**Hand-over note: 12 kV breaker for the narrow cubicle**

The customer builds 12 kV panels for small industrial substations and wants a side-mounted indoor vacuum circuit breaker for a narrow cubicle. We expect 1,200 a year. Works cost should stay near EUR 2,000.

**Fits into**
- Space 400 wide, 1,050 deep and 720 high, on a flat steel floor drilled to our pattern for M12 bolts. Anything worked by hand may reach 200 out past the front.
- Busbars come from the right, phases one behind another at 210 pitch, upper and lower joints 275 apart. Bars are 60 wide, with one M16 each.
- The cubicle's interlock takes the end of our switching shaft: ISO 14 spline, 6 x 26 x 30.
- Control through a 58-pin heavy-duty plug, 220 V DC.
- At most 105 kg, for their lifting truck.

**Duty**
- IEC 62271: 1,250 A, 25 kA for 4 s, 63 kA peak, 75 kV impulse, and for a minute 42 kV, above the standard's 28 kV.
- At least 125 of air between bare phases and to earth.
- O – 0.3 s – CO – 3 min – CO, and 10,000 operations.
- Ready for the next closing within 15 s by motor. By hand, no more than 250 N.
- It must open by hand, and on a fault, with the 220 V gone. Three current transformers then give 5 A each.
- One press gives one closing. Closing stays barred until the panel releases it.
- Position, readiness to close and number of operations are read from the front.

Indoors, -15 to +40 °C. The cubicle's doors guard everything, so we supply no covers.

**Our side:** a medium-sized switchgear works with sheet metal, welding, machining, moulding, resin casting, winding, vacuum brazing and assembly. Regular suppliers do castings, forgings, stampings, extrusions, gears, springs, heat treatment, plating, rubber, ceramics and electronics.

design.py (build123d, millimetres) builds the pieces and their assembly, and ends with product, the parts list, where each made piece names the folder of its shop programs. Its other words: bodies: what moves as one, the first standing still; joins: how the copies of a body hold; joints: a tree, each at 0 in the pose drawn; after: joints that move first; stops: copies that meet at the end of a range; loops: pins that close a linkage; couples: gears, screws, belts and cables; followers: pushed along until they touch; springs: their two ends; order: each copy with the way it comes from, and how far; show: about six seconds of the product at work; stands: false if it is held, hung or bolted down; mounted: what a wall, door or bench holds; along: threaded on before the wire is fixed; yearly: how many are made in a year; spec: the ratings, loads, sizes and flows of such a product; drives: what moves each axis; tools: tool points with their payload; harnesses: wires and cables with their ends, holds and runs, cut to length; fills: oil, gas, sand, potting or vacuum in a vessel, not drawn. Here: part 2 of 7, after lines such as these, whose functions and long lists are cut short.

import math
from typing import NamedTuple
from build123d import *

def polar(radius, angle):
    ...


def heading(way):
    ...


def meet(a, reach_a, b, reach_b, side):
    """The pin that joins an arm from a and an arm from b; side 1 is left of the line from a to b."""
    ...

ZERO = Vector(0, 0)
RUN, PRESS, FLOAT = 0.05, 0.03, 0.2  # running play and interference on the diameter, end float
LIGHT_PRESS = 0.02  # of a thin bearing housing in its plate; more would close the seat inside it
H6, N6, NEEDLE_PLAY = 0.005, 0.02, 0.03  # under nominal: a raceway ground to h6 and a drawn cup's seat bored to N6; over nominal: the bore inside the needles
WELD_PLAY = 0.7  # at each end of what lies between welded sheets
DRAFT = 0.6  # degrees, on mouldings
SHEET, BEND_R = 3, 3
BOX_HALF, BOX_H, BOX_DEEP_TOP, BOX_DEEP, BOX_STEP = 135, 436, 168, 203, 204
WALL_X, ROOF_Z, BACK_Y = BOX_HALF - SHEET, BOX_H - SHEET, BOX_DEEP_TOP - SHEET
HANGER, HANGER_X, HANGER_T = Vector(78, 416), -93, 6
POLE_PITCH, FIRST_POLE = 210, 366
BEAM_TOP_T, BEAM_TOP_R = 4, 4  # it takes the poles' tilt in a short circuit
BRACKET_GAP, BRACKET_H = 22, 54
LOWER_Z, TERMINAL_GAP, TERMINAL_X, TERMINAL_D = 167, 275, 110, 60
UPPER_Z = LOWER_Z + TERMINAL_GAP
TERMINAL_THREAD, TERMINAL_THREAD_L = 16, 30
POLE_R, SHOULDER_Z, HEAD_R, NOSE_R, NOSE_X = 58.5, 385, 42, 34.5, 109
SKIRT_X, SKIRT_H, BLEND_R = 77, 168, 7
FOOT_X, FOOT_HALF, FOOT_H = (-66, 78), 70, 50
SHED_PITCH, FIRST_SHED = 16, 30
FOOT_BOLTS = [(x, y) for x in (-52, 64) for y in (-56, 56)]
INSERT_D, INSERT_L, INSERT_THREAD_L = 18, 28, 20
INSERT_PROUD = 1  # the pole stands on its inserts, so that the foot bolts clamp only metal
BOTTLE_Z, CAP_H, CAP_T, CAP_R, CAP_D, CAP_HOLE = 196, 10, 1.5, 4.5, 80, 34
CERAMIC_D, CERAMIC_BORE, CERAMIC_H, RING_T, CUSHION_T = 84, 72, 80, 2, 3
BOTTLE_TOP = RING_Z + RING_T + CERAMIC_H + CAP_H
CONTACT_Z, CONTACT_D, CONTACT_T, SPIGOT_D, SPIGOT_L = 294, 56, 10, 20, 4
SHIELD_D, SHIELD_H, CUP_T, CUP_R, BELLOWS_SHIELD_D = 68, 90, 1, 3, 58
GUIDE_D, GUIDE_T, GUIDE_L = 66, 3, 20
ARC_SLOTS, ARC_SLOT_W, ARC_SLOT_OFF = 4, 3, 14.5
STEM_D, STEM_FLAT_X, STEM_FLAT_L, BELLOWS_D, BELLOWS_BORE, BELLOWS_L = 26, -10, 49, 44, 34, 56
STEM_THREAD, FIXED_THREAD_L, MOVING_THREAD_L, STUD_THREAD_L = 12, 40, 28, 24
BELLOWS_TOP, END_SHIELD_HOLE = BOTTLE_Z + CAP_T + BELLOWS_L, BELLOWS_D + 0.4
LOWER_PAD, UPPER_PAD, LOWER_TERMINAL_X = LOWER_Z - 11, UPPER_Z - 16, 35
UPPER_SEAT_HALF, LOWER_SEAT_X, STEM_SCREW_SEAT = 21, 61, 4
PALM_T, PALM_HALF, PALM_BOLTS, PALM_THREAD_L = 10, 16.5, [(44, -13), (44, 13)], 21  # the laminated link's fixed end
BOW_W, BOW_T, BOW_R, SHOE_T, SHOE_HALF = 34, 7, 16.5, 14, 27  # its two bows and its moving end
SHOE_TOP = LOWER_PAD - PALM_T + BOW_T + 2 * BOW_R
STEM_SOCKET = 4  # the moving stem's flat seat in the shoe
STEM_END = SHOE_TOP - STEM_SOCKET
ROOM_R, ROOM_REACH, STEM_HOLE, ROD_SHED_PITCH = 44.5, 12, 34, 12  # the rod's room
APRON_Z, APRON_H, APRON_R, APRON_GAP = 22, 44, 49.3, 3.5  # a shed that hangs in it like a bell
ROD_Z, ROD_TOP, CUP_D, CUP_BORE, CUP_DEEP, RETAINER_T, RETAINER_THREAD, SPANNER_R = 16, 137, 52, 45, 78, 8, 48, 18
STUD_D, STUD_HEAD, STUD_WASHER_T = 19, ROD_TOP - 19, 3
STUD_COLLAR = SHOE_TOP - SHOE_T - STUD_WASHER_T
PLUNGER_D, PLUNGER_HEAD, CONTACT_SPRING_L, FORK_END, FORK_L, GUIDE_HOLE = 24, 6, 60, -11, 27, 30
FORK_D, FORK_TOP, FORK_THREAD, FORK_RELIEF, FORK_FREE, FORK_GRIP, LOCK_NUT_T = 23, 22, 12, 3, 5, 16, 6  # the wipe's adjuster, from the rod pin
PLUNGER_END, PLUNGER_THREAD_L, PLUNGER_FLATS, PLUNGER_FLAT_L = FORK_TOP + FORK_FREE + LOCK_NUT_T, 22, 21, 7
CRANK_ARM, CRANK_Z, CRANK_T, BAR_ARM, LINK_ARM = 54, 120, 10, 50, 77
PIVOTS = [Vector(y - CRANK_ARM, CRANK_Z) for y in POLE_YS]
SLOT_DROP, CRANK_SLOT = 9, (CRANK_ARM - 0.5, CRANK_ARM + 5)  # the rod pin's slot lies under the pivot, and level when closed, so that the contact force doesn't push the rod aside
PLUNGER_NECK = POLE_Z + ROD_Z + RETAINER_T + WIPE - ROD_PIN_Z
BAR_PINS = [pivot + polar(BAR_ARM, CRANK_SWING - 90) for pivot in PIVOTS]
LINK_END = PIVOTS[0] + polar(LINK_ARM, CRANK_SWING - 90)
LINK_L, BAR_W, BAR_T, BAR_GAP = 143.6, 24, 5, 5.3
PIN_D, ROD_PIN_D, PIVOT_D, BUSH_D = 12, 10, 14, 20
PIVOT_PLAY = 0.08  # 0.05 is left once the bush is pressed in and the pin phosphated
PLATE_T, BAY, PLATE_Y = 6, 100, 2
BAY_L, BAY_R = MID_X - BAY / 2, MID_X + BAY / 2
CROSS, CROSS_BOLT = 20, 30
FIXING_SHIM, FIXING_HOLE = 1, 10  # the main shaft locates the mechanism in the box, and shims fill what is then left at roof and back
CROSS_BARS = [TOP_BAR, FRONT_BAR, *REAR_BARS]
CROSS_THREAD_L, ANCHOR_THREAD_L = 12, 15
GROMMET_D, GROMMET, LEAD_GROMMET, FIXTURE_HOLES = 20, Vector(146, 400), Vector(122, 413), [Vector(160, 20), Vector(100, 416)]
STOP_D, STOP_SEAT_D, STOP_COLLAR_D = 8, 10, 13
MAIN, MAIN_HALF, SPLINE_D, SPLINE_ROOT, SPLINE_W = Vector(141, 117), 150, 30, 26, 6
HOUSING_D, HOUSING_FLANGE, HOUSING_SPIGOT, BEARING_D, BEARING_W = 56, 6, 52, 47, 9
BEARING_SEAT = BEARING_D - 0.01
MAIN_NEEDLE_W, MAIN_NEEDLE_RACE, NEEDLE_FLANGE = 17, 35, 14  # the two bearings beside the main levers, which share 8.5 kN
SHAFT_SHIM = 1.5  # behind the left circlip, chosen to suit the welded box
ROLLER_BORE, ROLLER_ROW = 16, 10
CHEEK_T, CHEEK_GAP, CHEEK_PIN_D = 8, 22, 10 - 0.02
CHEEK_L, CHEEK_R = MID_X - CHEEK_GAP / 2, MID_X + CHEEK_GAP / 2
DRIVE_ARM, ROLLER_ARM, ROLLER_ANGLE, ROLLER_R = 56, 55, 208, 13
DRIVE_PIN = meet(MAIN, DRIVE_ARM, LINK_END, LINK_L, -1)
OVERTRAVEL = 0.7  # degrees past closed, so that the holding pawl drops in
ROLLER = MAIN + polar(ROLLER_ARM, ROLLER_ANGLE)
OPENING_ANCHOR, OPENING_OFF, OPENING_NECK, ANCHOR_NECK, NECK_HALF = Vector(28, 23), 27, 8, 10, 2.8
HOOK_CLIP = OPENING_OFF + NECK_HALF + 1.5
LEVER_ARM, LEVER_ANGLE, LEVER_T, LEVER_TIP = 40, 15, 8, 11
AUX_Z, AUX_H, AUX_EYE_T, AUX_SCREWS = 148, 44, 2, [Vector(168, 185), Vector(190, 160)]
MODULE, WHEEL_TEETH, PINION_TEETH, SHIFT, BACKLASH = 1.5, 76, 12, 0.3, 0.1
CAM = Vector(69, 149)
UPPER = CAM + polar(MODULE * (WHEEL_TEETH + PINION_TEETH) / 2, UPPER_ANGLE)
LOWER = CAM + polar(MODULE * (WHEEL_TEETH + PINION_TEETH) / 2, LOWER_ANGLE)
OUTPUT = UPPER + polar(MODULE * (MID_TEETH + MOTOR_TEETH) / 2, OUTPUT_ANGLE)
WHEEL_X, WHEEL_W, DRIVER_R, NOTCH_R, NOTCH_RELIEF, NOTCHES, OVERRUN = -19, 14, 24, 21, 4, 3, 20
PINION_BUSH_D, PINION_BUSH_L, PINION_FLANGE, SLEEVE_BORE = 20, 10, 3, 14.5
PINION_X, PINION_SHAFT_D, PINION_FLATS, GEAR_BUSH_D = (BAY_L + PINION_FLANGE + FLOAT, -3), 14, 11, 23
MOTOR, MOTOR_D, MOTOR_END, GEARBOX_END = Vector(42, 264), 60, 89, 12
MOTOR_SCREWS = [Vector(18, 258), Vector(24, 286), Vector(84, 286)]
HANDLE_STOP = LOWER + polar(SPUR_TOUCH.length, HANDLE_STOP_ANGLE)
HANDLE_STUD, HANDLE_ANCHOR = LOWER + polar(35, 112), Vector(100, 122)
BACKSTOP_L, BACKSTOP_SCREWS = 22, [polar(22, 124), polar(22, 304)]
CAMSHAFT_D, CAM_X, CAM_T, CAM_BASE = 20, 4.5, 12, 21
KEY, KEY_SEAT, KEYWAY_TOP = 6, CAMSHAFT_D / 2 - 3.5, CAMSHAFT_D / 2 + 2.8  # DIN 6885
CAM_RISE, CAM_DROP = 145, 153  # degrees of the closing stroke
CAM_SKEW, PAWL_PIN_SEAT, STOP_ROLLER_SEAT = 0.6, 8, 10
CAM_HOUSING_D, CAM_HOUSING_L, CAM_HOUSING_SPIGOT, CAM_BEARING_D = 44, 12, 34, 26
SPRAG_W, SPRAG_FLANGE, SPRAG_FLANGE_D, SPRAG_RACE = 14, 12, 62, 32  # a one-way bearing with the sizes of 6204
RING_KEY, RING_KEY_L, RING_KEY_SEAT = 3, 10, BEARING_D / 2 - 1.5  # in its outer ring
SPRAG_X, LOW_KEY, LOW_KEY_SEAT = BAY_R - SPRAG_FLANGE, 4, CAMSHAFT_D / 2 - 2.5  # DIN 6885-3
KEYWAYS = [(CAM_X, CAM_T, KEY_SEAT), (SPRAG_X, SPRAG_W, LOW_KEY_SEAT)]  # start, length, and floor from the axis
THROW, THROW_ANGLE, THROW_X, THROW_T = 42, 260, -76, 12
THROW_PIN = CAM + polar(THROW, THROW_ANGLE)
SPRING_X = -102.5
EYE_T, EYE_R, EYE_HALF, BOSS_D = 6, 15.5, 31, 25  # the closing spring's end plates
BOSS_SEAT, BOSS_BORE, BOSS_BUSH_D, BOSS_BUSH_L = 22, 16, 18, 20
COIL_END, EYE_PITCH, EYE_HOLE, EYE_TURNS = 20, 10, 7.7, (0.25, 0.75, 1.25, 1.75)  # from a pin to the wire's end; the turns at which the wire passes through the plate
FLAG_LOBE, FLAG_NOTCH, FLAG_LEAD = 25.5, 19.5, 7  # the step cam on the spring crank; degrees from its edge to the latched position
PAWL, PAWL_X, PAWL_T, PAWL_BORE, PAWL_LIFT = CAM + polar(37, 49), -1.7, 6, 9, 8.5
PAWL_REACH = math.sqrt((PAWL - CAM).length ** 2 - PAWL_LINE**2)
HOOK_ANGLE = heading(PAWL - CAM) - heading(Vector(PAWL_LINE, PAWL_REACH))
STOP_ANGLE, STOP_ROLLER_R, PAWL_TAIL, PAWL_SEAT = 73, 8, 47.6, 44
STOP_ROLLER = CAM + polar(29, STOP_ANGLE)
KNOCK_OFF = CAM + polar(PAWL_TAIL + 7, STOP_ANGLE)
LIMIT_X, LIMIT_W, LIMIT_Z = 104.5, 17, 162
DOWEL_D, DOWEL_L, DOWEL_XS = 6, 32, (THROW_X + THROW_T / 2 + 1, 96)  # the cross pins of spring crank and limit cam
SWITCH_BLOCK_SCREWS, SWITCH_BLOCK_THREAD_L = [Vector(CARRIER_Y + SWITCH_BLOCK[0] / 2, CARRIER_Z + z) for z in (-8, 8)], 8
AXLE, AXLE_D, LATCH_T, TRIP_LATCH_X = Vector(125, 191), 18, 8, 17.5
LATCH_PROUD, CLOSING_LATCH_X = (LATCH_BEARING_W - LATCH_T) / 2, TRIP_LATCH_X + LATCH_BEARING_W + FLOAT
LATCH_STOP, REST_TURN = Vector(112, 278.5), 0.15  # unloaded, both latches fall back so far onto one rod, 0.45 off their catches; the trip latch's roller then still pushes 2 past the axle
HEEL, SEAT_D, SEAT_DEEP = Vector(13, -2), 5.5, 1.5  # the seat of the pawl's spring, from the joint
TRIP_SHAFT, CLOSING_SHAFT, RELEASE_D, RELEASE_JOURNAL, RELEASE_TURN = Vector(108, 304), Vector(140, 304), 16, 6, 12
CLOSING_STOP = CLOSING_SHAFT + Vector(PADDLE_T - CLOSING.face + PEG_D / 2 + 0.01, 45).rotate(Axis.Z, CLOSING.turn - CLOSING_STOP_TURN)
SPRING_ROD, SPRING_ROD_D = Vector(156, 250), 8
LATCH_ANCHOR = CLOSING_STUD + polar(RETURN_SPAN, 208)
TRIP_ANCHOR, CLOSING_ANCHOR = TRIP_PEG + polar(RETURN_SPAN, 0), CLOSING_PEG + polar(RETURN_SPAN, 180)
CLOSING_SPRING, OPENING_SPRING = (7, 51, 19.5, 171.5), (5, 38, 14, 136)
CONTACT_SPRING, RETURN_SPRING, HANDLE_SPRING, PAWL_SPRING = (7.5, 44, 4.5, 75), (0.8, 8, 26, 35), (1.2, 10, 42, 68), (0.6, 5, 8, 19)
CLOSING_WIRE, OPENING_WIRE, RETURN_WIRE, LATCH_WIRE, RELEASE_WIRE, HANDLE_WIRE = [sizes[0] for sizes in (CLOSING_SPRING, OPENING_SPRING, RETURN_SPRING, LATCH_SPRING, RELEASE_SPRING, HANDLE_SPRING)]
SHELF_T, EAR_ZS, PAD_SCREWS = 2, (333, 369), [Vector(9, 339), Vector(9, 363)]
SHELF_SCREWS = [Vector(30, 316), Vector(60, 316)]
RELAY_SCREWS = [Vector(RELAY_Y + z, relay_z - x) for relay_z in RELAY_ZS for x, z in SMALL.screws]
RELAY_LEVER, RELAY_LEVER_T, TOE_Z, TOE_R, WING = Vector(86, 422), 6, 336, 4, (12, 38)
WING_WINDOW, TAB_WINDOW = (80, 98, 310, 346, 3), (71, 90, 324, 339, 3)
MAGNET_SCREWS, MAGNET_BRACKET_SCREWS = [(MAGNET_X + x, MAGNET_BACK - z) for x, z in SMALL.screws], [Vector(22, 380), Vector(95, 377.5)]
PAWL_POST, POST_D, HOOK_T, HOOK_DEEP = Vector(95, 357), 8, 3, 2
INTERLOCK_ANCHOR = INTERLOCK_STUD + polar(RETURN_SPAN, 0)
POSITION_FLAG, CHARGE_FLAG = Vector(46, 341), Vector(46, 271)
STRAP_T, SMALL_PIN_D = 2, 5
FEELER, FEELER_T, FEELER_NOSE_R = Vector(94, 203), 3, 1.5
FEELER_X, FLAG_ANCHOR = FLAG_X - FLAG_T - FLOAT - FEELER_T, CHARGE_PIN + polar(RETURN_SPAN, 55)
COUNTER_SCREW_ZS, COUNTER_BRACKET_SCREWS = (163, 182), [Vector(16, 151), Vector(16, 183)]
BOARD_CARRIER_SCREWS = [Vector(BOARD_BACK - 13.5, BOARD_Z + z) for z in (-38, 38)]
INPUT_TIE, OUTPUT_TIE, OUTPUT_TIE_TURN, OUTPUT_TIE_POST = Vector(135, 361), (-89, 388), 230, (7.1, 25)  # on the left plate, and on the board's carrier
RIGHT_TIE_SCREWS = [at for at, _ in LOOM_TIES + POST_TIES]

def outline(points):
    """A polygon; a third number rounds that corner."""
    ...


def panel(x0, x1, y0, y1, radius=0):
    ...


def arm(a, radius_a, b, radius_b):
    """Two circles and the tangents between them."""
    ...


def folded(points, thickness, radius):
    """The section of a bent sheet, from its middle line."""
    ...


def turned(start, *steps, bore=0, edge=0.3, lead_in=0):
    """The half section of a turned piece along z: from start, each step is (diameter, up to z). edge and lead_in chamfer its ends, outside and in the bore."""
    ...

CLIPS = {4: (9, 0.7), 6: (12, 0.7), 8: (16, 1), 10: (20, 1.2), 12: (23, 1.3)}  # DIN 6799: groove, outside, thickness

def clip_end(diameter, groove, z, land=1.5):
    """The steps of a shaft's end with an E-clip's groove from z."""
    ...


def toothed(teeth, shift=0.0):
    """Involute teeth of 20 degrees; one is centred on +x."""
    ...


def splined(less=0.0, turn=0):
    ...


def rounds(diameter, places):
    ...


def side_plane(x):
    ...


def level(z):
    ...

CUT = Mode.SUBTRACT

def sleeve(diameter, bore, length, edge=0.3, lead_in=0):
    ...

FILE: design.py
def compression_spring(sizes, length):
    wire, outer, _, _ = sizes
    return sleeve(outer, outer - 2 * wire, length, edge=0)


def clevis_pin(diameter, groove, grip, head=2, play=RUN):
    with BuildPart() as pin:
        revolve(turned(-head, (diameter + 3, 0), *clip_end(diameter - play, groove, grip)), Axis.Z)
    return pin.part


def flat_link(length, width, thickness, hole, holes=2):
    with BuildPart() as link:
        extrude(arm(ZERO, width / 2, Vector(length, 0), width / 2), thickness)
        with Locations(*[(k * length / (holes - 1), 0) for k in range(holes)]):
            Hole(hole / 2)
    return link.part


def crank_slot():
    near, far = [Vector(reach, -SLOT_DROP) for reach in CRANK_SLOT]
    return arm(near, ROD_PIN_D / 2, far, ROD_PIN_D / 2)


def make_bell_crank():
    """Drawn closed. Hardened round the slot in which the rod pin slides."""
    with BuildPart() as crank:
        with BuildSketch() as shape:
            add(arm(Vector(0, -SLOT_DROP - 3), 14, Vector(CRANK_SLOT[1], -SLOT_DROP), 11))
            add(arm(ZERO, 17, LINK_END - PIVOTS[0], BAR_W / 2))
            fillet([shape.vertices().sort_by_distance(corner)[0] for corner in ((17, 2, 0), (19, -25, 0))], 8)
            Circle(BUSH_D / 2, mode=CUT)
            add(rounds(PIN_D, [at - PIVOTS[0] for at in (BAR_PINS[0], LINK_END)]), mode=CUT)
            add(crank_slot(), mode=CUT)
        extrude(amount=CRANK_T)
    return crank.part


def make_crank_bush():
    """Shut in between the brackets. Pressing it in closes its bore by 0.02, which the pin's play allows for."""
    half = BRACKET_GAP - WELD_PLAY
    with BuildPart() as bush:
        revolve(turned(-half, (24, -CRANK_T / 2), (BUSH_D + PRESS, CRANK_T / 2), (BUSH_D - 0.5, half), bore=PIVOT_D, lead_in=0.5), Axis.Z)
    return bush.part


def make_pivot_pin():
    half, diameter, clip = BRACKET_GAP + SHEET + WELD_PLAY, PIVOT_D - PIVOT_PLAY, CLIPS[10][1]
    with BuildPart() as pin:
        revolve(turned(-half - clip - 2, (diameter, -half - clip - 0.05), (10, -half), *clip_end(diameter, 10, half, 2)), Axis.Z)
    return pin.part


def make_drive_bar():
    return flat_link(2 * POLE_PITCH, BAR_W, BAR_T, PIN_D, holes=3)


def make_drive_link():
    return flat_link(LINK_L, BAR_W, BAR_T, PIN_D)


def make_link_spacer():
    return sleeve(18, PIN_D, CRANK_T)


def make_bar_pin():
    return clevis_pin(PIN_D, 8, 2 * (BAR_GAP + BAR_T) + FLOAT)


def make_rod_pin():
    return clevis_pin(ROD_PIN_D, 8, FORK_D + FLOAT)


def make_plunger_guide():
    """Its flange lies on the beam's top, and a circlip to DIN 471 holds it from below."""
    shank, groove = GUIDE_HOLE - 0.2, -BEAM_TOP_T - 0.1
    with BuildPart() as guide:
        revolve(turned(-14, (shank, groove - 1.6), (28.6, groove), (shank, 0), (36, 3), bore=PLUNGER_D, edge=0.8, lead_in=0.8), Axis.Z)
    return guide.part


# Pole: its pieces have their origin on the pole's axis

def upper_terminal_section(edge):
    return Plane.YZ * turned(-20, (44, TERMINAL_X - 40), (56, TERMINAL_X - 24), (50, TERMINAL_X - 12), (TERMINAL_D, TERMINAL_X), edge=edge)


def lower_terminal_section(edge):
    return Plane.YZ * turned(LOWER_TERMINAL_X, (50, LOWER_TERMINAL_X + 15), (56, TERMINAL_X - 24), (50, TERMINAL_X - 12), (TERMINAL_D, TERMINAL_X), edge=edge)


def foot_insert_section():
    return turned(-INSERT_PROUD, (INSERT_D, 12), (INSERT_D - 3, 17), (INSERT_D, INSERT_L), edge=0)


def bottle_section():
    """The outside of the brazed interrupter in its cushion."""
    cap, cushion, low, high = CAP_D / 2, CERAMIC_D / 2 + CUSHION_T, BOTTLE_Z + CAP_H, BOTTLE_TOP - CAP_H
    return Plane.XZ * outline([(0, BOTTLE_Z), (cap, BOTTLE_Z, CAP_R + CAP_T), (cap, low), (cushion, low), (cushion, high), (cap, high),
                               (cap, BOTTLE_TOP, CAP_R + CAP_T), (20, BOTTLE_TOP), (20, UPPER_PAD), (0, UPPER_PAD)])


def guide_flange():
    """The stem guide's rim is cast into the pole, where two flats keep it from turning."""
    with BuildSketch() as sketch:
        Circle(GUIDE_D / 2)
        Rectangle(GUIDE_D, GUIDE_D - 4, mode=Mode.INTERSECT)
    return sketch.sketch


def shed(z, back, front, half, corner):
    with BuildPart() as part:
        loft([level(z + up) * panel(back + less, front - less, less - half, half - less, corner - less) for up, less in ((-7, 13), (0, -4), (7, 13))], ruled=True)
        fillet(part.edges().filter_by_position(Axis.Z, z - 0.1, z + 0.1), 2.5)
    return part.part


def room_section(r):
    """Round the rod, and wider under the lower terminal."""
    return outline([(-r, -r, r - 0.5), (r + ROOM_REACH, -r, r - ROOM_REACH), (r + ROOM_REACH, r, r - ROOM_REACH), (-r, r, r - 0.5)])


def make_pole_body():
    """Epoxy, cast round the interrupter, both terminals and the foot inserts."""
    taper = math.degrees(math.asin((HEAD_R - NOSE_R) / NOSE_X))
    neck = HEAD_R - 0.5
    with BuildPart() as body:
        revolve(Plane.XZ * outline([(0, FOOT_H), (-POLE_R, FOOT_H), (-POLE_R, SHOULDER_Z, 15), (-neck, SHOULDER_Z + 8, 8), (-neck, UPPER_Z), (0, UPPER_Z)]), Axis.Z)
        # Lower arm
        revolve(level(LOWER_Z) * outline([(0, 0), (NOSE_X, 0), (NOSE_X, NOSE_R, 2.5), (0, HEAD_R + 1)]), Axis((0, 0, LOWER_Z), (1, 0, 0)))
        fillet(body.edges(Select.NEW), BLEND_R)
        # Domed head, running out into the upper arm
        with BuildSketch(Plane.XZ.shift_origin((0, 0, UPPER_Z))) as head:
            with BuildLine():
                dome = CenterArc((0, 0), HEAD_R, 90 - taper, 90 + taper)
                Polyline(dome @ 1, (NOSE_X, 0), (NOSE_X, NOSE_R), dome @ 0)
            make_face()
            fillet(head.vertices().sort_by_distance((NOSE_X, NOSE_R, 0))[0], 2.5)
        revolve(axis=Axis((0, 0, UPPER_Z), (1, 0, 0)))
        fillet(body.edges(Select.NEW), BLEND_R - 1)
        # Skirt, fuller on the terminals' side
        with BuildPart() as skirt:
            extrude(level(FOOT_H - 5) * panel(-40, SKIRT_X, -POLE_R - 0.5, POLE_R + 0.5, 46), SKIRT_H - FOOT_H + 5)
            fillet(skirt.edges().group_by(Axis.Z)[-1], 14)
        fillet(body.edges(Select.NEW).filter_by_position(Axis.Z, LOWER_Z - HEAD_R, LOWER_Z + HEAD_R), BLEND_R - 1)
        # Foot with two square sheds, and four round sheds that fade into the skirt's sides
        with BuildPart() as foot:
            extrude(panel(*FOOT_X, -FOOT_HALF, FOOT_HALF, 14), FOOT_H)
            fillet(foot.edges().group_by(Axis.Z)[-1], 5)
        for k in range(6):
            add(shed(FIRST_SHED + k * SHED_PITCH, *((24, 95, FOOT_HALF + 2, 16) if k < 2 else (-30, 88, 65, 52))))
        # Room for the rod; the apron makes 250 of creepage from the lower terminal to the beam
        extrude(level(LOWER_PAD) * room_section(ROOM_R), -LOWER_PAD, taper=-DRAFT, mode=CUT)
        with BuildPart(mode=CUT):
            extrude(level(APRON_Z + APRON_H) * room_section(APRON_R + APRON_GAP), -APRON_Z - APRON_H, taper=-DRAFT)
            extrude(level(APRON_Z + APRON_H) * room_section(APRON_R), -APRON_H, taper=DRAFT, mode=CUT)
        # Room for the laminated link: the bows swell in the wide part, and the narrow part keeps the shoe from turning
        top = BOTTLE_Z - GUIDE_T - 2
        with BuildSketch(level(top)):
            Circle(ROOM_R - 0.5)
            Rectangle(BOW_W + 3, 2 * ROOM_R, mode=Mode.INTERSECT)
        extrude(amount=LOWER_PAD - top, taper=-DRAFT, mode=CUT)
        with BuildSketch(level(top)):
            RectangleRounded(2 * SHOE_HALF + 3, 2 * PALM_HALF + 0.5, 1.5)
        extrude(amount=LOWER_PAD - top, taper=-DRAFT, mode=CUT)
        extrude(level(top) * rounds(STEM_HOLE, [ZERO]), BOTTLE_Z - top, mode=CUT)
        # Room of what is cast in
        revolve(bottle_section(), Axis.Z, mode=CUT)
        extrude(level(BOTTLE_Z) * guide_flange(), -GUIDE_T, mode=CUT)
        with BuildPart(mode=CUT):
            revolve(Pos(0, 0, UPPER_Z) * upper_terminal_section(1), Axis((0, 0, UPPER_Z), (1, 0, 0)))
            extrude(level(UPPER_PAD) * panel(-UPPER_SEAT_HALF, UPPER_SEAT_HALF, -30, 30), -10, mode=CUT)
        revolve(Pos(0, 0, LOWER_Z) * lower_terminal_section(1), Axis((0, 0, LOWER_Z), (1, 0, 0)), mode=CUT)
        for x, y in FOOT_BOLTS:
            revolve(Pos(x, y) * foot_insert_section(), Axis((x, y, 0), (0, 0, 1)), mode=CUT)
    return body.part


def terminal_hole():
    return Plane.YZ * turned(TERMINAL_X - TERMINAL_THREAD_L - 6, (14, TERMINAL_X - TERMINAL_THREAD_L), (TERMINAL_THREAD, TERMINAL_X), edge=0)


def make_upper_terminal():
    with BuildPart() as terminal:
        revolve(upper_terminal_section(1), Axis.X)
        revolve(terminal_hole(), Axis.X, mode=CUT)
        extrude(level(UPPER_PAD - UPPER_Z) * panel(-UPPER_SEAT_HALF, UPPER_SEAT_HALF, -30, 30), -10, mode=CUT)  # seat of the fixed stem
        revolve(turned(-22, (13.5, STEM_SCREW_SEAT), (30, 22), edge=0), Axis.Z, mode=CUT)
    return terminal.part


def make_lower_terminal():
    """Knurled where the resin grips it, against the busbar bolt's torque."""
    pad = LOWER_PAD - LOWER_Z
    with BuildPart() as terminal:
        revolve(lower_terminal_section(1), Axis.X)
        revolve(terminal_hole(), Axis.X, mode=CUT)
        extrude(level(pad) * panel(LOWER_TERMINAL_X, LOWER_SEAT_X, -30, 30), -20, mode=CUT)  # seat of the laminated link
        extrude(level(pad) * rounds(8, PALM_BOLTS), PALM_THREAD_L, mode=CUT)
        extrude(level(pad) * rounds(6.8, PALM_BOLTS), PALM_THREAD_L + 4, mode=CUT)
    return terminal.part


def make_foot_insert():
    """Knurled on both lands."""
    with BuildPart() as insert:
        revolve(foot_insert_section(), Axis.Z)
        revolve(turned(-INSERT_PROUD, (10, INSERT_THREAD_L), (8.5, INSERT_THREAD_L + 4.5), edge=0), Axis.Z, mode=CUT)
    return insert.part


def make_cushion():
    return sleeve(CERAMIC_D + 2 * CUSHION_T, CERAMIC_D, 2 * CERAMIC_H + RING_T, edge=0)


def make_ceramic():
    return sleeve(CERAMIC_D, CERAMIC_BORE, CERAMIC_H, edge=0.8)


def make_end_cap():
    r = CAP_D / 2
    with BuildPart() as cap:
        revolve(Plane.XZ * folded([(CAP_HOLE / 2, CAP_T / 2), (r - CAP_T / 2, CAP_T / 2), (r - CAP_T / 2, CAP_H)], CAP_T, CAP_R), Axis.Z)
    return cap.part


def make_shield_ring():
    """Brazed between the ceramics; its collar is the socket of the vapour shield."""
    with BuildPart() as ring:
        revolve(turned(-3, (CERAMIC_BORE - 1, 0), (CERAMIC_D, RING_T), bore=SHIELD_D, edge=0), Axis.Z)
    return ring.part


def make_vapour_shield():
    """Its shoulder, at z = 0, hangs on the shield ring; both rims are rounded for the field."""
    inner, seat, outer, half = SHIELD_D / 2 - 1.5, SHIELD_D / 2 - 0.05, SHIELD_D / 2 + 0.75, SHIELD_H / 2
    with BuildPart() as shield:
        revolve(Plane.XZ * outline([(inner, -half, 0.6), (seat, -half, 0.6), (seat, 0), (outer, 0), (outer, half, 1), (inner, half, 1)]), Axis.Z)
    return shield.part


def drawn_shield(diameter, hole, height):
    wall = (diameter - CUP_T) / 2
    with BuildPart() as shield:
        revolve(Plane.XZ * folded([(hole / 2, CUP_T / 2), (wall, CUP_T / 2), (wall, height)], CUP_T, CUP_R), Axis.Z)
    return shield.part


def make_end_shield():
    """Takes the field off the braze between end cap and ceramic."""
    return drawn_shield(SHIELD_D, END_SHIELD_HOLE, 18)


def make_bellows_shield():
    """Keeps the arc's spatter off the bellows."""
    return drawn_shield(BELLOWS_SHIELD_D, STEM_D, 17)


def contact_section():
    r, seat = CONTACT_D / 2, CONTACT_T - SPIGOT_L
    return Plane.XZ * outline([(0, 1), (8, 1), (9, 0), (18, 0), (r, 1, 2.5), (r, CONTACT_T, 2.5), (SPIGOT_D / 2, CONTACT_T), (SPIGOT_D / 2, seat), (0, seat)])


def arc_slots():
    with BuildSketch() as sketch:
        with PolarLocations(ARC_SLOT_OFF, ARC_SLOTS):
            SlotCenterPoint((0, CONTACT_D / 4), (0, CONTACT_D / 2), ARC_SLOT_W)
    return sketch.sketch


def make_fixed_contact():
    """Four slots drive the arc round the rim; the face that touches is z = 0."""
    with BuildPart() as contact:
        revolve(contact_section(), Axis.Z)
        extrude(arc_slots(), CONTACT_T, mode=CUT)
    return contact.part


def make_moving_contact():
    """The other hand: face to face, both contacts' slots then drive the arc the same way."""
    fixed = make_fixed_contact()
    with BuildPart() as contact:
        mirror(fixed, Plane.XZ)
    return contact.part


def make_fixed_stem():
    seat = CONTACT_Z + CONTACT_T
    with BuildPart() as stem:
        revolve(turned(seat - SPIGOT_L + 0.1, (SPIGOT_D - 0.1, seat), (30, BOTTLE_TOP - 4), (CAP_HOLE - 0.1, BOTTLE_TOP), (40, UPPER_PAD)), Axis.Z)
        revolve(turned(UPPER_PAD - FIXED_THREAD_L - 5, (10.2, UPPER_PAD - FIXED_THREAD_L), (STEM_THREAD, UPPER_PAD), edge=0), Axis.Z, mode=CUT)
    return stem.part


def make_moving_stem():
    """Its flat, silvered end butts on the shoe over 370 mm2. The rod's stud, at 40 N m and 16.7 kN, presses it with 45 MPa along the axis and wedges nothing apart;
    the annealed copper yields at 60."""
    seat, collar = CONTACT_Z - CONTACT_T, BELLOWS_TOP + CUP_T
    with BuildPart() as stem:
        revolve(turned(STEM_END, (STEM_D - 0.1, collar), (32, collar + 4), (STEM_D, seat), (SPIGOT_D - 0.1, seat + SPIGOT_L - 0.1), edge=0), Axis.Z)
        chamfer(stem.edges().sort_by(Axis.Z)[-1], 0.3)
        revolve(turned(STEM_END, (STEM_THREAD, STEM_END + MOVING_THREAD_L), (10.2, STEM_END + MOVING_THREAD_L + 5), edge=0), Axis.Z, mode=CUT)
        extrude(level(STEM_END) * panel(-STEM_D, STEM_FLAT_X, -STEM_D, STEM_D), STEM_FLAT_L, mode=CUT)  # the flat keeps the bellows from twisting
    return stem.part


def make_bellows():
    return sleeve(BELLOWS_D, BELLOWS_BORE, BELLOWS_L, edge=0)


def round_stem(more):
    """The moving stem's section with its flat, larger all round."""
    with BuildSketch() as sketch:
        Circle(STEM_D / 2 + more)
        add(panel(-STEM_D, STEM_FLAT_X - more, -STEM_D, STEM_D), mode=CUT)
    return sketch.sketch


def make_stem_guide():
    with BuildPart() as guide:
        extrude(guide_flange(), -GUIDE_T)
        extrude(rounds(CAP_HOLE - 0.2, [ZERO]) & round_stem(4), CAP_T)
        extrude(round_stem(GUIDE_T), GUIDE_L, taper=DRAFT)
        extrude(level(-GUIDE_T) * round_stem(0.3), GUIDE_T + GUIDE_L, taper=DRAFT, mode=CUT)
    return guide.part


def make_laminated_link():
    """Two bows of 60 loose foils 0.1 x 34 each, 3.1 A/mm2, which flatten as the stem comes down and put no side load on it. They are welded solid into the palm below
    and the shoe above. The shoe holds the stem by its flat and bears on the pole body while the rod is tightened, so that no torque reaches the bellows."""
    low, half = LOWER_PAD - PALM_T, BOW_W / 2
    end, wide = PALM_BOLTS[1][0] + 9, PALM_BOLTS[1][1] + 9
    with BuildPart() as link:
        with BuildSketch(Plane.YZ):
            with Locations((0, (low + SHOE_TOP) / 2)):
                SlotCenterToCenter(2 * PALM_HALF, 2 * BOW_R + BOW_T)
                SlotCenterToCenter(2 * PALM_HALF, 2 * BOW_R - BOW_T, mode=CUT)
        extrude(amount=half, both=True)
        side = [(-half, PALM_HALF), (half + 1, PALM_HALF), (half + 10, wide, 6), (end, wide, 9)]
        extrude(level(low) * outline(side + [(x, -y, *radius) for x, y, *radius in side[::-1]]), PALM_T)
        extrude(level(SHOE_TOP) * panel(-SHOE_HALF, SHOE_HALF, -PALM_HALF, PALM_HALF, 2), -SHOE_T)
        extrude(level(SHOE_TOP) * round_stem(0.1), -STEM_SOCKET, mode=CUT)
        extrude(level(SHOE_TOP) * rounds(STEM_THREAD + 0.5, [ZERO]), -SHOE_T, mode=CUT)
        extrude(level(low) * (rounds(STUD_D + 2, [ZERO]) + rounds(9, PALM_BOLTS)), PALM_T, mode=CUT)
    return link.part


def rod_stud_section():
    """Its head is rounded to grade the field, and knurled for the resin's grip; its shoulder draws the link's shoe onto the stem through a conical washer."""
    head, collar, r, end = STUD_HEAD, STUD_COLLAR, STUD_D / 2, STEM_END + STUD_THREAD_L
    return Plane.XZ * outline([(0, head), (16, head, 5), (16, head + 14, 3), (r, head + 14), (r, collar), (4.75, collar),
                               (4.75, collar + 3.5), (6, collar + 3.5), (6, end - 1), (5, end), (0, end)])


def spring_cup_section():
    """Its top faces the live stud, and is rounded to grade the field."""
    r, low, high, top = CUP_D / 2, ROD_Z + 40, ROD_Z + 50, ROD_Z + CUP_DEEP + 5
    return Plane.XZ * outline([(0, ROD_Z), (r, ROD_Z), (r, low), (r - 1, low), (r - 1, high), (r, high), (r, top, 4), (0, top)])


def make_insulating_rod():
    core, sheds = CUP_D / 2 + 5, []
    for k in range(8):
        z = ROD_Z + 8 + k * ROD_SHED_PITCH
        sheds += [(core, z - 3), (core + 7, z - 2, 1.5), (core + 7, z + 2, 1.5), (core, z + 3)]
    with BuildPart() as rod:
        revolve(Plane.XZ * outline([(0, ROD_Z), (core, ROD_Z), *sheds, (core, ROD_TOP - 22, 3), (24, ROD_TOP - 10, 6), (24, ROD_TOP, 4), (0, ROD_TOP)]), Axis.Z)
        revolve(spring_cup_section(), Axis.Z, mode=CUT)
        revolve(rod_stud_section(), Axis.Z, mode=CUT)
    return rod.part


def make_rod_stud():
    with BuildPart() as stud:
        revolve(rod_stud_section(), Axis.Z)
    return stud.part


def make_spring_cup():
    """Knurled above its waist; the retainer seats on the step of its bore, so a pin spanner in the retainer also screws the rod into the stem."""
    with BuildPart() as cup:
        revolve(spring_cup_section(), Axis.Z)
        revolve(turned(ROD_Z, (RETAINER_THREAD, ROD_Z + RETAINER_T - 2.5), (RETAINER_THREAD + 0.4, ROD_Z + RETAINER_T), (CUP_BORE, ROD_Z + CUP_DEEP), edge=0), Axis.Z, mode=CUT)
    return cup.part


def make_cup_retainer():
    with BuildPart() as retainer:
        revolve(turned(0, (RETAINER_THREAD, RETAINER_T), bore=PLUNGER_D, edge=0.8), Axis.Z)
        with PolarLocations(SPANNER_R, 2):  # for a pin spanner
            Hole(2)
    return retainer.part


def make_contact_spring():
    """1600 N as the contacts touch, 2200 N closed."""
    return compression_spring(CONTACT_SPRING, CONTACT_SPRING_L)


def plunger_section():
    seat = PLUNGER_NECK + PLUNGER_HEAD
    return turned(PLUNGER_END, (PLUNGER_D - 0.1, PLUNGER_NECK), (CUP_BORE - 0.1, seat), (28, seat + 8), edge=1)


def make_plunger():
    """Its head takes the contact spring; the origin is on the rod pin. With the breaker open its flats stand under the guide:
    a turn on the fork's thread changes that pole's wipe by 1.75, within 3 each way."""
    end = PLUNGER_END + PLUNGER_THREAD_L
    with BuildPart() as plunger:
        revolve(plunger_section(), Axis.Z)
        revolve(turned(PLUNGER_END, (FORK_THREAD, end), (10.2, end + 5), edge=0), Axis.Z, mode=CUT)
        with BuildSketch(level(PLUNGER_END)):
            with PolarLocations(PLUNGER_FLATS / 2 + 2, 2):
                Rectangle(4, PLUNGER_D)
        extrude(amount=PLUNGER_FLAT_L, mode=CUT)
    return plunger.part


def fork_section():
    return turned(FORK_END, (FORK_D, FORK_TOP), (9.5, FORK_TOP + FORK_RELIEF), (FORK_THREAD, PLUNGER_END + FORK_GRIP), edge=1)


def make_rod_fork():
    """Takes the bell crank; it is screwed into the plunger and locked by a nut. The origin is on the pin."""
    with BuildPart() as fork:
        revolve(fork_section(), Axis.Z)
        extrude(level(FORK_END) * panel(-CRANK_T / 2 - FLOAT, CRANK_T / 2 + FLOAT, -FORK_D, FORK_D), FORK_L, mode=CUT)
        extrude(Plane.YZ * rounds(ROD_PIN_D, [ZERO]), FORK_D, both=True, mode=CUT)
    return fork.part


# Mechanism: flat and turned pieces are drawn in the side view, with their z across the box

def plate_outline(cam_seat):
    """What both mechanism plates have."""
    low, top, deep, step = SHEET + FIXING_SHIM, ROOF_Z - FIXING_SHIM, BOX_DEEP - SHEET - FIXING_SHIM, BOX_STEP - SHEET - 2
    with BuildSketch() as sketch:
        add(outline([(PLATE_Y, low, 3), (deep, low, 3), (deep, step, 5), (BACK_Y - 1, step, 8), (BACK_Y - 1, top, 5), (PLATE_Y + 8, top), (PLATE_Y, top - 8)]))
        holes = [(HOUSING_SPIGOT, [MAIN]), (cam_seat, [CAM]), (PINION_BUSH_D, [UPPER, LOWER]), (AXLE_D, [AXLE]), (RELEASE_JOURNAL, [TRIP_SHAFT, CLOSING_SHAFT]),
                 (6, [SPRING_ROD, LATCH_STOP]), (9, [OPENING_ANCHOR, *FIXTURE_HOLES]), (GROMMET_D, [GROMMET])]
        for diameter, places in holes:
            add(rounds(diameter, places), mode=CUT)
    return sketch.sketch

def make_left_plate():
    with BuildPart() as plate:
        with BuildSketch():
            add(plate_outline(CAM_HOUSING_SPIGOT))
            add(panel(*TAB_WINDOW), mode=CUT)  # for the interlock pawl's peg
            holes = [(14, [OUTPUT]), (5.5, MOTOR_SCREWS), (POST_D, [POSITION_FLAG, CHARGE_FLAG, PAWL_POST, FEELER]),
                     (5, [CLOSING_ANCHOR, INTERLOCK_ANCHOR, FLAG_ANCHOR, CLOSING_STOP]), (4, [*MAGNET_BRACKET_SCREWS, *BOARD_CARRIER_SCREWS, INPUT_TIE]),
                     (4.5, SHELF_SCREWS + [LOWER + place for place in BACKSTOP_SCREWS]), (6.6, COUNTER_BRACKET_SCREWS[:1]), (6, COUNTER_BRACKET_SCREWS[1:]), (GROMMET_D, [LEAD_GROMMET])]
            for diameter, places in holes:
                add(rounds(diameter, places), mode=CUT)
        extrude(amount=PLATE_T)
        with Locations(*[Location(bar, (180, 0, 0)) for bar in CROSS_BARS]):
            CounterSinkHole(3.3, 6.72, counter_sink_angle=90)
    return plate.part


def make_right_plate():
    with BuildPart() as plate:
        with BuildSketch():
            add(plate_outline(HOUSING_SPIGOT))
            add(panel(-10, MOTOR.X + MOTOR_D / 2 + 3, MOTOR.Y - MOTOR_D / 2 - 2, 301, 8), mode=CUT)  # the motor lies in this notch
            add(panel(*WING_WINDOW), mode=CUT)  # for the trip paddle's wing
            holes = [(STOP_SEAT_D, [KNOCK_OFF, HANDLE_STOP]), (POST_D, [RELAY_LEVER]), (5, [TRIP_ANCHOR, HANDLE_ANCHOR, LATCH_ANCHOR]), (3.4, RELAY_SCREWS),
                     (4.5, AUX_SCREWS + PAD_SCREWS + SWITCH_BLOCK_SCREWS), (4, RIGHT_TIE_SCREWS)]
            for diameter, places in holes:
                add(rounds(diameter, places), mode=CUT)
        extrude(amount=PLATE_T)
        with Locations(*[(bar.X, bar.Y, PLATE_T) for bar in CROSS_BARS]):
            CounterSinkHole(3.3, 6.72, counter_sink_angle=90)
    return plate.part


def end_holes(thread, core, deep):
    """A tapped hole in each end of what spans the bay."""
    return [turned(0, (thread, deep), (core, deep + 3), edge=0), turned(BAY - deep - 3, (core, BAY - deep), (thread, BAY), edge=0)]


def make_front_bar():
    with BuildPart() as bar:
        extrude(panel(-CROSS / 2, CROSS / 2, -CROSS / 2, CROSS / 2), BAY)
        for hole in end_holes(6, 5, CROSS_THREAD_L):
            revolve(hole, Axis.Z, mode=CUT)
    return bar.part


def make_fixing_bar():
    """A cross bar that is also bolted to the hood."""
    with BuildPart() as bar:
        add(make_front_bar())
        extrude(Plane.YZ * rounds(8, [(0, BAY / 2 + side * CROSS_BOLT) for side in (-1, 1)]), CROSS, both=True, mode=CUT)
    return bar.part


def make_anchor_rod():
    necks = [step for z in (BAY / 2 - OPENING_OFF, BAY / 2 + OPENING_OFF) for step in ((16, z - NECK_HALF), (ANCHOR_NECK, z + NECK_HALF))]
    with BuildPart() as rod:
        revolve(turned(0, *necks, (16, BAY)), Axis.Z)
        for hole in end_holes(8, 6.8, ANCHOR_THREAD_L):
            revolve(hole, Axis.Z, mode=CUT)
    return rod.part


def stop_pin(collar, *steps):
    """Drawn into the right plate by an M8 nut; z = 0 is the collar's seat."""
    with BuildPart() as pin:
        revolve(turned(-PLATE_T - 11, (8, -PLATE_T - 1.4), (6.2, 1 - PLATE_T), (STOP_SEAT_D + PRESS, 0), (STOP_COLLAR_D, collar), *steps, edge=0.8), Axis.Z)
    return pin.part


def make_knock_off_pin():
    """Its end lifts the pawl, the cam's peak passes through its neck, and its collar stops the closing latch."""
    return stop_pin(33, (STOP_D, BAY_R - CAM_X - CAM_T - 1), (6, BAY_R - CAM_X + 1), (STOP_D, BAY_R - PAWL_X + 1))


def make_handle_stop():
    return stop_pin(6, (STOP_SEAT_D, 24))


def make_main_shaft():
    """Cut from cold-drawn splined bar."""
    right = BOX_HALF + HOUSING_FLANGE
    left = -right - SHAFT_SHIM
    with BuildPart() as shaft:
        revolve(turned(-MAIN_HALF, (31, left - 1.6), (28.6, left), (31, right), (28.6, right + 1.6), (31, MAIN_HALF), edge=1.5), Axis.Z)  # grooves to DIN 471
        extrude(splined(RUN), MAIN_HALF, both=True, mode=Mode.INTERSECT)
    return shaft.part


def main_housing(flange, seat, width, bore):
    """The main shaft's circlips and spacers keep it in, so its ground spigot is pressed lightly: the seat closes by 0.008 at most under the balls or needles."""
    with BuildPart() as housing:
        revolve(turned(-PLATE_T, (HOUSING_SPIGOT + LIGHT_PRESS, 0), (HOUSING_D, flange), bore=bore, edge=0.8), Axis.Z)
        extrude(level(flange) * rounds(seat, [ZERO]), -width, mode=CUT)
    return housing.part


def make_bearing_housing():
    return main_housing(HOUSING_FLANGE, BEARING_SEAT, BEARING_W, 43)


def make_needle_housing():
    """Its floor also keeps the bearing's loose inner ring in."""
    return main_housing(NEEDLE_FLANGE, BEARING_D - N6, MAIN_NEEDLE_W, SPLINE_D + 2)


def make_shaft_spacer():
    return sleeve(39, 30.2, CHEEK_L - CHEEK_T - BAY_L - NEEDLE_FLANGE - FLOAT)


def make_main_lever():
    """One of two cheeks, with an arm for the roller and one for the drive links and opening springs."""
    ends, hub = [ROLLER - MAIN, DRIVE_PIN - MAIN], 22
    with BuildPart() as lever:
        with BuildSketch() as shape:
            Circle(hub)
            for end, radius in zip(ends, (9, 10)):
                add(arm(ZERO, 15, end, radius))
            fillet([corner for corner in shape.vertices() if Vector(corner).length < hub + 1 and min(Vector(corner).get_angle(end) for end in ends) < 38], 5)
            add(splined(turn=LEVER_ANGLE), mode=CUT)
            add(rounds(10, ends), mode=CUT)
        extrude(amount=CHEEK_T)
    return lever.part


def make_spring_pin():
    """Carries the drive links between the cheeks; each end has a neck for an opening spring, and a clip that keeps the hook from jumping off."""
    half, end = CHEEK_GAP / 2, CHEEK_GAP / 2 + CHEEK_T + 0.1
    steps = [(PIN_D - RUN, half), (CHEEK_PIN_D, end), (8, end + 1.05), (CHEEK_PIN_D, OPENING_OFF - NECK_HALF), (OPENING_NECK, OPENING_OFF + NECK_HALF), *clip_end(CHEEK_PIN_D, 8, HOOK_CLIP)]
    with BuildPart() as pin:
        revolve(turned(0, *steps, edge=0), Axis.Z)
        chamfer(pin.edges().sort_by(Axis.Z)[-1], 0.3)
        mirror(about=Plane.XY)
    return pin.part


def make_roller_pin():
    """Shut in between the cheeks and flush with them, to pass the large gear."""
    half = CHEEK_GAP / 2
    with BuildPart() as pin:
        revolve(turned(-half - CHEEK_T, (CHEEK_PIN_D, -half), (PIN_D - H6, half), (CHEEK_PIN_D, half + CHEEK_T)), Axis.Z)
    return pin.part


def make_main_roller():
    """It has one row of needles under the cam and one under the holding pawl."""
    width = CHEEK_GAP - 2 * FLOAT
    with BuildPart() as roller:
        revolve(turned(0, (21, 0.8), (2 * ROLLER_R, width - 0.8), (21, width), bore=ROLLER_BORE - N6), Axis.Z)
    return roller.part


def make_side_lever():
    """One works the position flag, the other the damper and the auxiliary switch. Its neck leaves only the round tip on the damper's cap."""
    with BuildPart() as lever:
        with BuildSketch() as shape:
            Circle(21)
            add(arm(ZERO, 15, Vector(LEVER_ARM, 0), 6))
            add(rounds(2 * LEVER_TIP, [(LEVER_ARM, 0)]))
            fillet(shape.vertices().filter_by(lambda corner: abs(corner.Y) > 1), 4)
            add(splined(), mode=CUT)
            add(rounds(SMALL_PIN_D, [(LEVER_ARM, 0)]), mode=CUT)
        extrude(amount=LEVER_T)
        extrude(side_plane(-22) * rounds(4, [(0, LEVER_T / 2)]), 8, mode=CUT)
    return lever.part


def make_camshaft():
    with BuildPart() as shaft:
        revolve(turned(THROW_X, (CAMSHAFT_D - H6, CAM_X + CAM_T), (28, SPRAG_X), (CAMSHAFT_D - H6, LIMIT_X + 13.5), edge=0.8), Axis.Z)
        for start, length, floor in KEYWAYS:
            with BuildSketch(side_plane(floor)):
                with Locations((0, start + length / 2)):
                    SlotCenterToCenter(length, KEY, rotation=90)
            extrude(amount=2 * KEY, mode=CUT)
        extrude(Plane.YZ * rounds(DOWEL_D, [(0, x) for x in DOWEL_XS]), CAMSHAFT_D, both=True, mode=CUT)
    return shaft.part


def cam_lift(turn):
    """Where the cam has pushed the main shaft after so many degrees of the closing stroke. The rise comes early, while the cam is still slow:
    the contacts close at 0.6 m/s in the mean, and the torque that their springs ask falls as the closing spring's does."""
    start = heading(meet(MAIN, ROLLER_ARM, CAM, CAM_BASE + ROLLER_R, 1) - MAIN) % 360 - ROLLER_ANGLE
    return start + (OVERTRAVEL - start) * (1 - math.cos(math.pi * min(turn / CAM_RISE, 1) ** CAM_SKEW)) / 2


def cam_pitch_point(turn):
    way = MAIN + polar(ROLLER_ARM, ROLLER_ANGLE + cam_lift(turn)) - CAM
    return polar(way.length, heading(way) + turn)


def cam_point(turn):
    return cam_pitch_point(turn) + polar(ROLLER_R, heading(cam_pitch_point(turn + 0.01) - cam_pitch_point(turn)) + 90)


def make_cam():
    rise = [cam_point(turn) for turn in range(0, CAM_RISE + 1, 5)]
    peak = cam_point(CAM_DROP)
    toe, foot = polar(CAM_BASE, heading(cam_pitch_point(0))), polar(CAM_BASE, heading(peak) + 14)
    with BuildPart() as cam:
        with BuildSketch() as shape:
            with BuildLine():
                Spline(*rise)
                ThreePointArc(rise[-1], cam_point((CAM_RISE + CAM_DROP) / 2), peak)
                Line(peak, foot)
                base = ThreePointArc(foot, polar(CAM_BASE, 200), toe)
                TangentArc(toe, rise[0], tangent=base % 1)
            make_face()
            fillet(shape.vertices().sort_by_distance(foot)[0], 5)
            fillet(shape.vertices().sort_by_distance(peak)[0], 2)
            Circle(CAMSHAFT_D / 2, mode=CUT)
            add(panel(0, KEYWAY_TOP, -KEY / 2, KEY / 2), mode=CUT)
            add(rounds(PAWL_PIN_SEAT, [PAWL - CAM]), mode=CUT)
            add(rounds(STOP_ROLLER_SEAT, [STOP_ROLLER - CAM]), mode=CUT)
        extrude(amount=CAM_T)
    return cam.part


PAWL_TURN = HOOK_ANGLE - 90 + PAWL_LIFT


def make_pawl():
    """Its hook lies along +x and drops into a notch of the large gear's hub; the knock-off pin presses its tail down."""

    def on_cam(radius, aside):
        way = CAM + polar(radius, STOP_ANGLE) + polar(aside, STOP_ANGLE + 90) - PAWL
        return polar(way.length, heading(way) - PAWL_TURN)

    with BuildPart() as pawl:
        with BuildSketch():
            Circle(8)
            add(outline([(0, -6), (16, 0.5), (PAWL_REACH, 2.4, 0.5), (PAWL_REACH, -1.4), (PAWL_REACH + 5, -1.4, 1), (PAWL_REACH + 5, 9.5, 5), (0, 7.5)]))
            add(outline([ZERO, on_cam(PAWL_SEAT, -5), on_cam(PAWL_SEAT, 3), on_cam(PAWL_TAIL, 3), on_cam(PAWL_TAIL + 1, -2), on_cam(PAWL_TAIL - 2, -11), Vector(2, 7)]))
            with Locations(on_cam(PAWL_TAIL, 0)):
                Circle(3)
            Circle(PAWL_BORE / 2, mode=CUT)
        extrude(amount=PAWL_T)
    return pawl.part


def make_pawl_pin():
    with BuildPart() as pin:
        revolve(turned(PAWL_X - 2.2, (12, PAWL_X - FLOAT), (PAWL_BORE - RUN, CAM_X), (PAWL_PIN_SEAT + PRESS, CAM_X + CAM_T)), Axis.Z)
    return pin.part


def make_stop_roller_pin():
    """Through the cam: the pawl's spring sits in its left end, the stop roller runs on its right."""
    with BuildPart() as pin:
        revolve(turned(PAWL_X - 1, (7.8, CAM_X), (STOP_ROLLER_SEAT + PRESS, CLOSING_LATCH_X), *clip_end(8 - RUN, 6, CLOSING_LATCH_X + LATCH_T + 2 * FLOAT)), Axis.Z)
        extrude(side_plane(2) * rounds(SEAT_D, [(0, PAWL_X + PAWL_T / 2)]), 3, mode=CUT)
    return pin.part


PAWL_SPRING_SEAT = STOP_ROLLER + polar(2, STOP_ANGLE)


def make_pawl_spring():
    """For the charging pawl and the holding pawl."""
    return compression_spring(PAWL_SPRING, PAWL_SEAT - (PAWL_SPRING_SEAT - CAM).length)


def make_stop_roller():
    return sleeve(2 * STOP_ROLLER_R, 8, LATCH_T)


def make_large_gear():
    """Runs free on the camshaft; the notches in its hub take the pawl."""
    with BuildPart() as gear:
        extrude(toothed(WHEEL_TEETH, -SHIFT), WHEEL_W)
        revolve(turned(BAY_L + FLOAT - WHEEL_X, (34, WHEEL_W), (2 * DRIVER_R, CAM_X - FLOAT - WHEEL_X)), Axis.Z)
        with BuildSketch(level(WHEEL_W + 2)):
            with PolarLocations(0, NOTCHES):
                add(panel(NOTCH_R, DRIVER_R + 2, -15, 0) + rounds(NOTCH_RELIEF, [(NOTCH_R, -NOTCH_RELIEF / 2)]))
        extrude(amount=CAM_T, mode=CUT)
        Hole(GEAR_BUSH_D / 2)
    return gear.part


HOUSING_NOSE = [(CAM_HOUSING_D, 5), (36, CAM_HOUSING_L)]


def make_cam_housing():
    """The spring crank keeps it in. Pressing its ground spigot in closes the seat by 0.01, to N6."""
    with BuildPart() as housing:
        revolve(turned(-PLATE_T, (CAM_HOUSING_SPIGOT + LIGHT_PRESS, 0), *HOUSING_NOSE, bore=CAM_BEARING_D - N6 + LIGHT_PRESS / 2, edge=0.8), Axis.Z)
    return housing.part


def make_sprag_housing():
    """What the closing spring has left swings the camshaft on by some 70 degrees; the one-way bearing in this housing holds it there, with 29 N m, for the next charge."""
    flange = -PLATE_T - SPRAG_FLANGE
    with BuildPart() as housing:
        revolve(turned(flange, (SPRAG_FLANGE_D, -PLATE_T), (HOUSING_SPIGOT + 2 * PRESS, 0), *HOUSING_NOSE, bore=CAM_BEARING_D, edge=0.8), Axis.Z)
        revolve(turned(flange, (BEARING_SEAT, flange + SPRAG_W), (42, flange + SPRAG_W + 1), edge=0), Axis.Z, mode=CUT)
        with BuildSketch(level(flange)):
            SlotCenterPoint((RING_KEY_SEAT, 0), (RING_KEY_SEAT + RING_KEY, 0), RING_KEY)
        extrude(amount=RING_KEY_L, mode=CUT)
    return housing.part


def step_cam(notch, lobe, angle, lead):
    """Rises through the half turn that closes the breaker, dwells while the spring is charged, and falls as it is latched."""
    with BuildSketch() as sketch:
        with BuildLine():
            ramp = TangentArc(polar(notch, angle), polar(-lobe, angle), tangent=polar(1, angle + 90))
            rim = ThreePointArc(*[polar(lobe, angle + turn) for turn in (180, 270, 360 - lead)])
            TangentArc(ramp @ 0, rim @ 1, tangent=-(ramp % 0))
        make_face()
    return sketch.sketch


def make_spring_crank():
    """With the step cam that works the charge flag."""
    pin = THROW_PIN - CAM
    with BuildPart() as crank:
        extrude(arm(ZERO, FLAG_LOBE + 1, pin, 13), THROW_T)
        extrude(step_cam(FLAG_NOTCH, FLAG_LOBE, 0, FLAG_LEAD), FEELER_X + FEELER_T + FLOAT - THROW_X)
        Hole(CAMSHAFT_D / 2)
        extrude(rounds(BOSS_BORE, [pin]), THROW_T, mode=CUT)
        extrude(Plane.YZ * rounds(DOWEL_D, [(0, DOWEL_XS[0] - THROW_X)]), 30, both=True, mode=CUT)
    return crank.part


BOSS_SHORT, BOSS_LONG = HANGER_X - SPRING_X - FLOAT, THROW_X - SPRING_X - FLOAT


def make_crank_pin():
    with BuildPart() as pin:
        revolve(turned(-THROW_T - 1.5, (BOSS_BORE + 2, -THROW_T), (BOSS_BORE + PRESS, 0), *clip_end(BOSS_BORE - RUN, 12, BOSS_SHORT + BOSS_LONG + 2 * FLOAT, 2)), Axis.Z)
    return pin.part


def make_hanger_pin():
    with BuildPart() as pin:
        revolve(turned(-3, (24, 0), (19.9, BOX_HALF + SPRING_X - BOSS_LONG - FLOAT), *clip_end(BOSS_BORE - 0.1, 12, BOX_HALF + HANGER_X + HANGER_T + FLOAT, 2)), Axis.Z)
    return pin.part


def make_spring_boss():
    """Pressed into an end plate; it turns on its pin."""
    with BuildPart() as boss:
        revolve(turned(-BOSS_SHORT, (BOSS_SEAT - 0.5, -EYE_T / 2), (BOSS_SEAT + 2 * PRESS, EYE_T / 2), (BOSS_D, BOSS_LONG), bore=BOSS_BUSH_D), Axis.Z)
    return boss.part


COIL_R = (CLOSING_SPRING[1] - CLOSING_WIRE) / 2
EYE_HOLES = [(COIL_R * (-1) ** k, COIL_END + turn * EYE_PITCH) for k, turn in enumerate(EYE_TURNS)]


def make_spring_plate():
    """Screwed onto the closing spring's last turns, so that the wire is nowhere bent to a hook."""
    top, flank = EYE_HOLES[-1][1] + 7.5, polar(EYE_R, -36)
    right = [(flank.X, flank.Y), (EYE_HALF, 16, 6), (EYE_HALF, top, 2)]
    with BuildPart() as plate:
        with BuildSketch():
            Circle(EYE_R)
            add(outline(right + [(-p[0], *p[1:]) for p in right[::-1]]))
            Circle(BOSS_SEAT / 2, mode=CUT)
            add(rounds(EYE_HOLE, EYE_HOLES), mode=CUT)
        extrude(amount=EYE_T)
    return plate.part


def hooked_length(span, pin_d, wire):
    """From wire's middle to wire's middle, over hooks on pins that are span apart."""
    return span + pin_d + wire


def hooks(wire, r, length, twist=0):
    """Half loops from the legs, drawn thinner so that they end at the fitted length. The first leg is at +x, the second twist degrees on."""
    with BuildPart() as part:
        for z, way, turn in ((r, 1, 0), (length - r, -1, twist)):
            with BuildSketch(level(z)):
                with PolarLocations(r - 0.245 * wire, 1, turn):
                    Ellipse(0.245 * wire, wire / 3)
            revolve(axis=Axis((0, 0, z), polar(way, turn + 90)), revolution_arc=200)
    return part.part
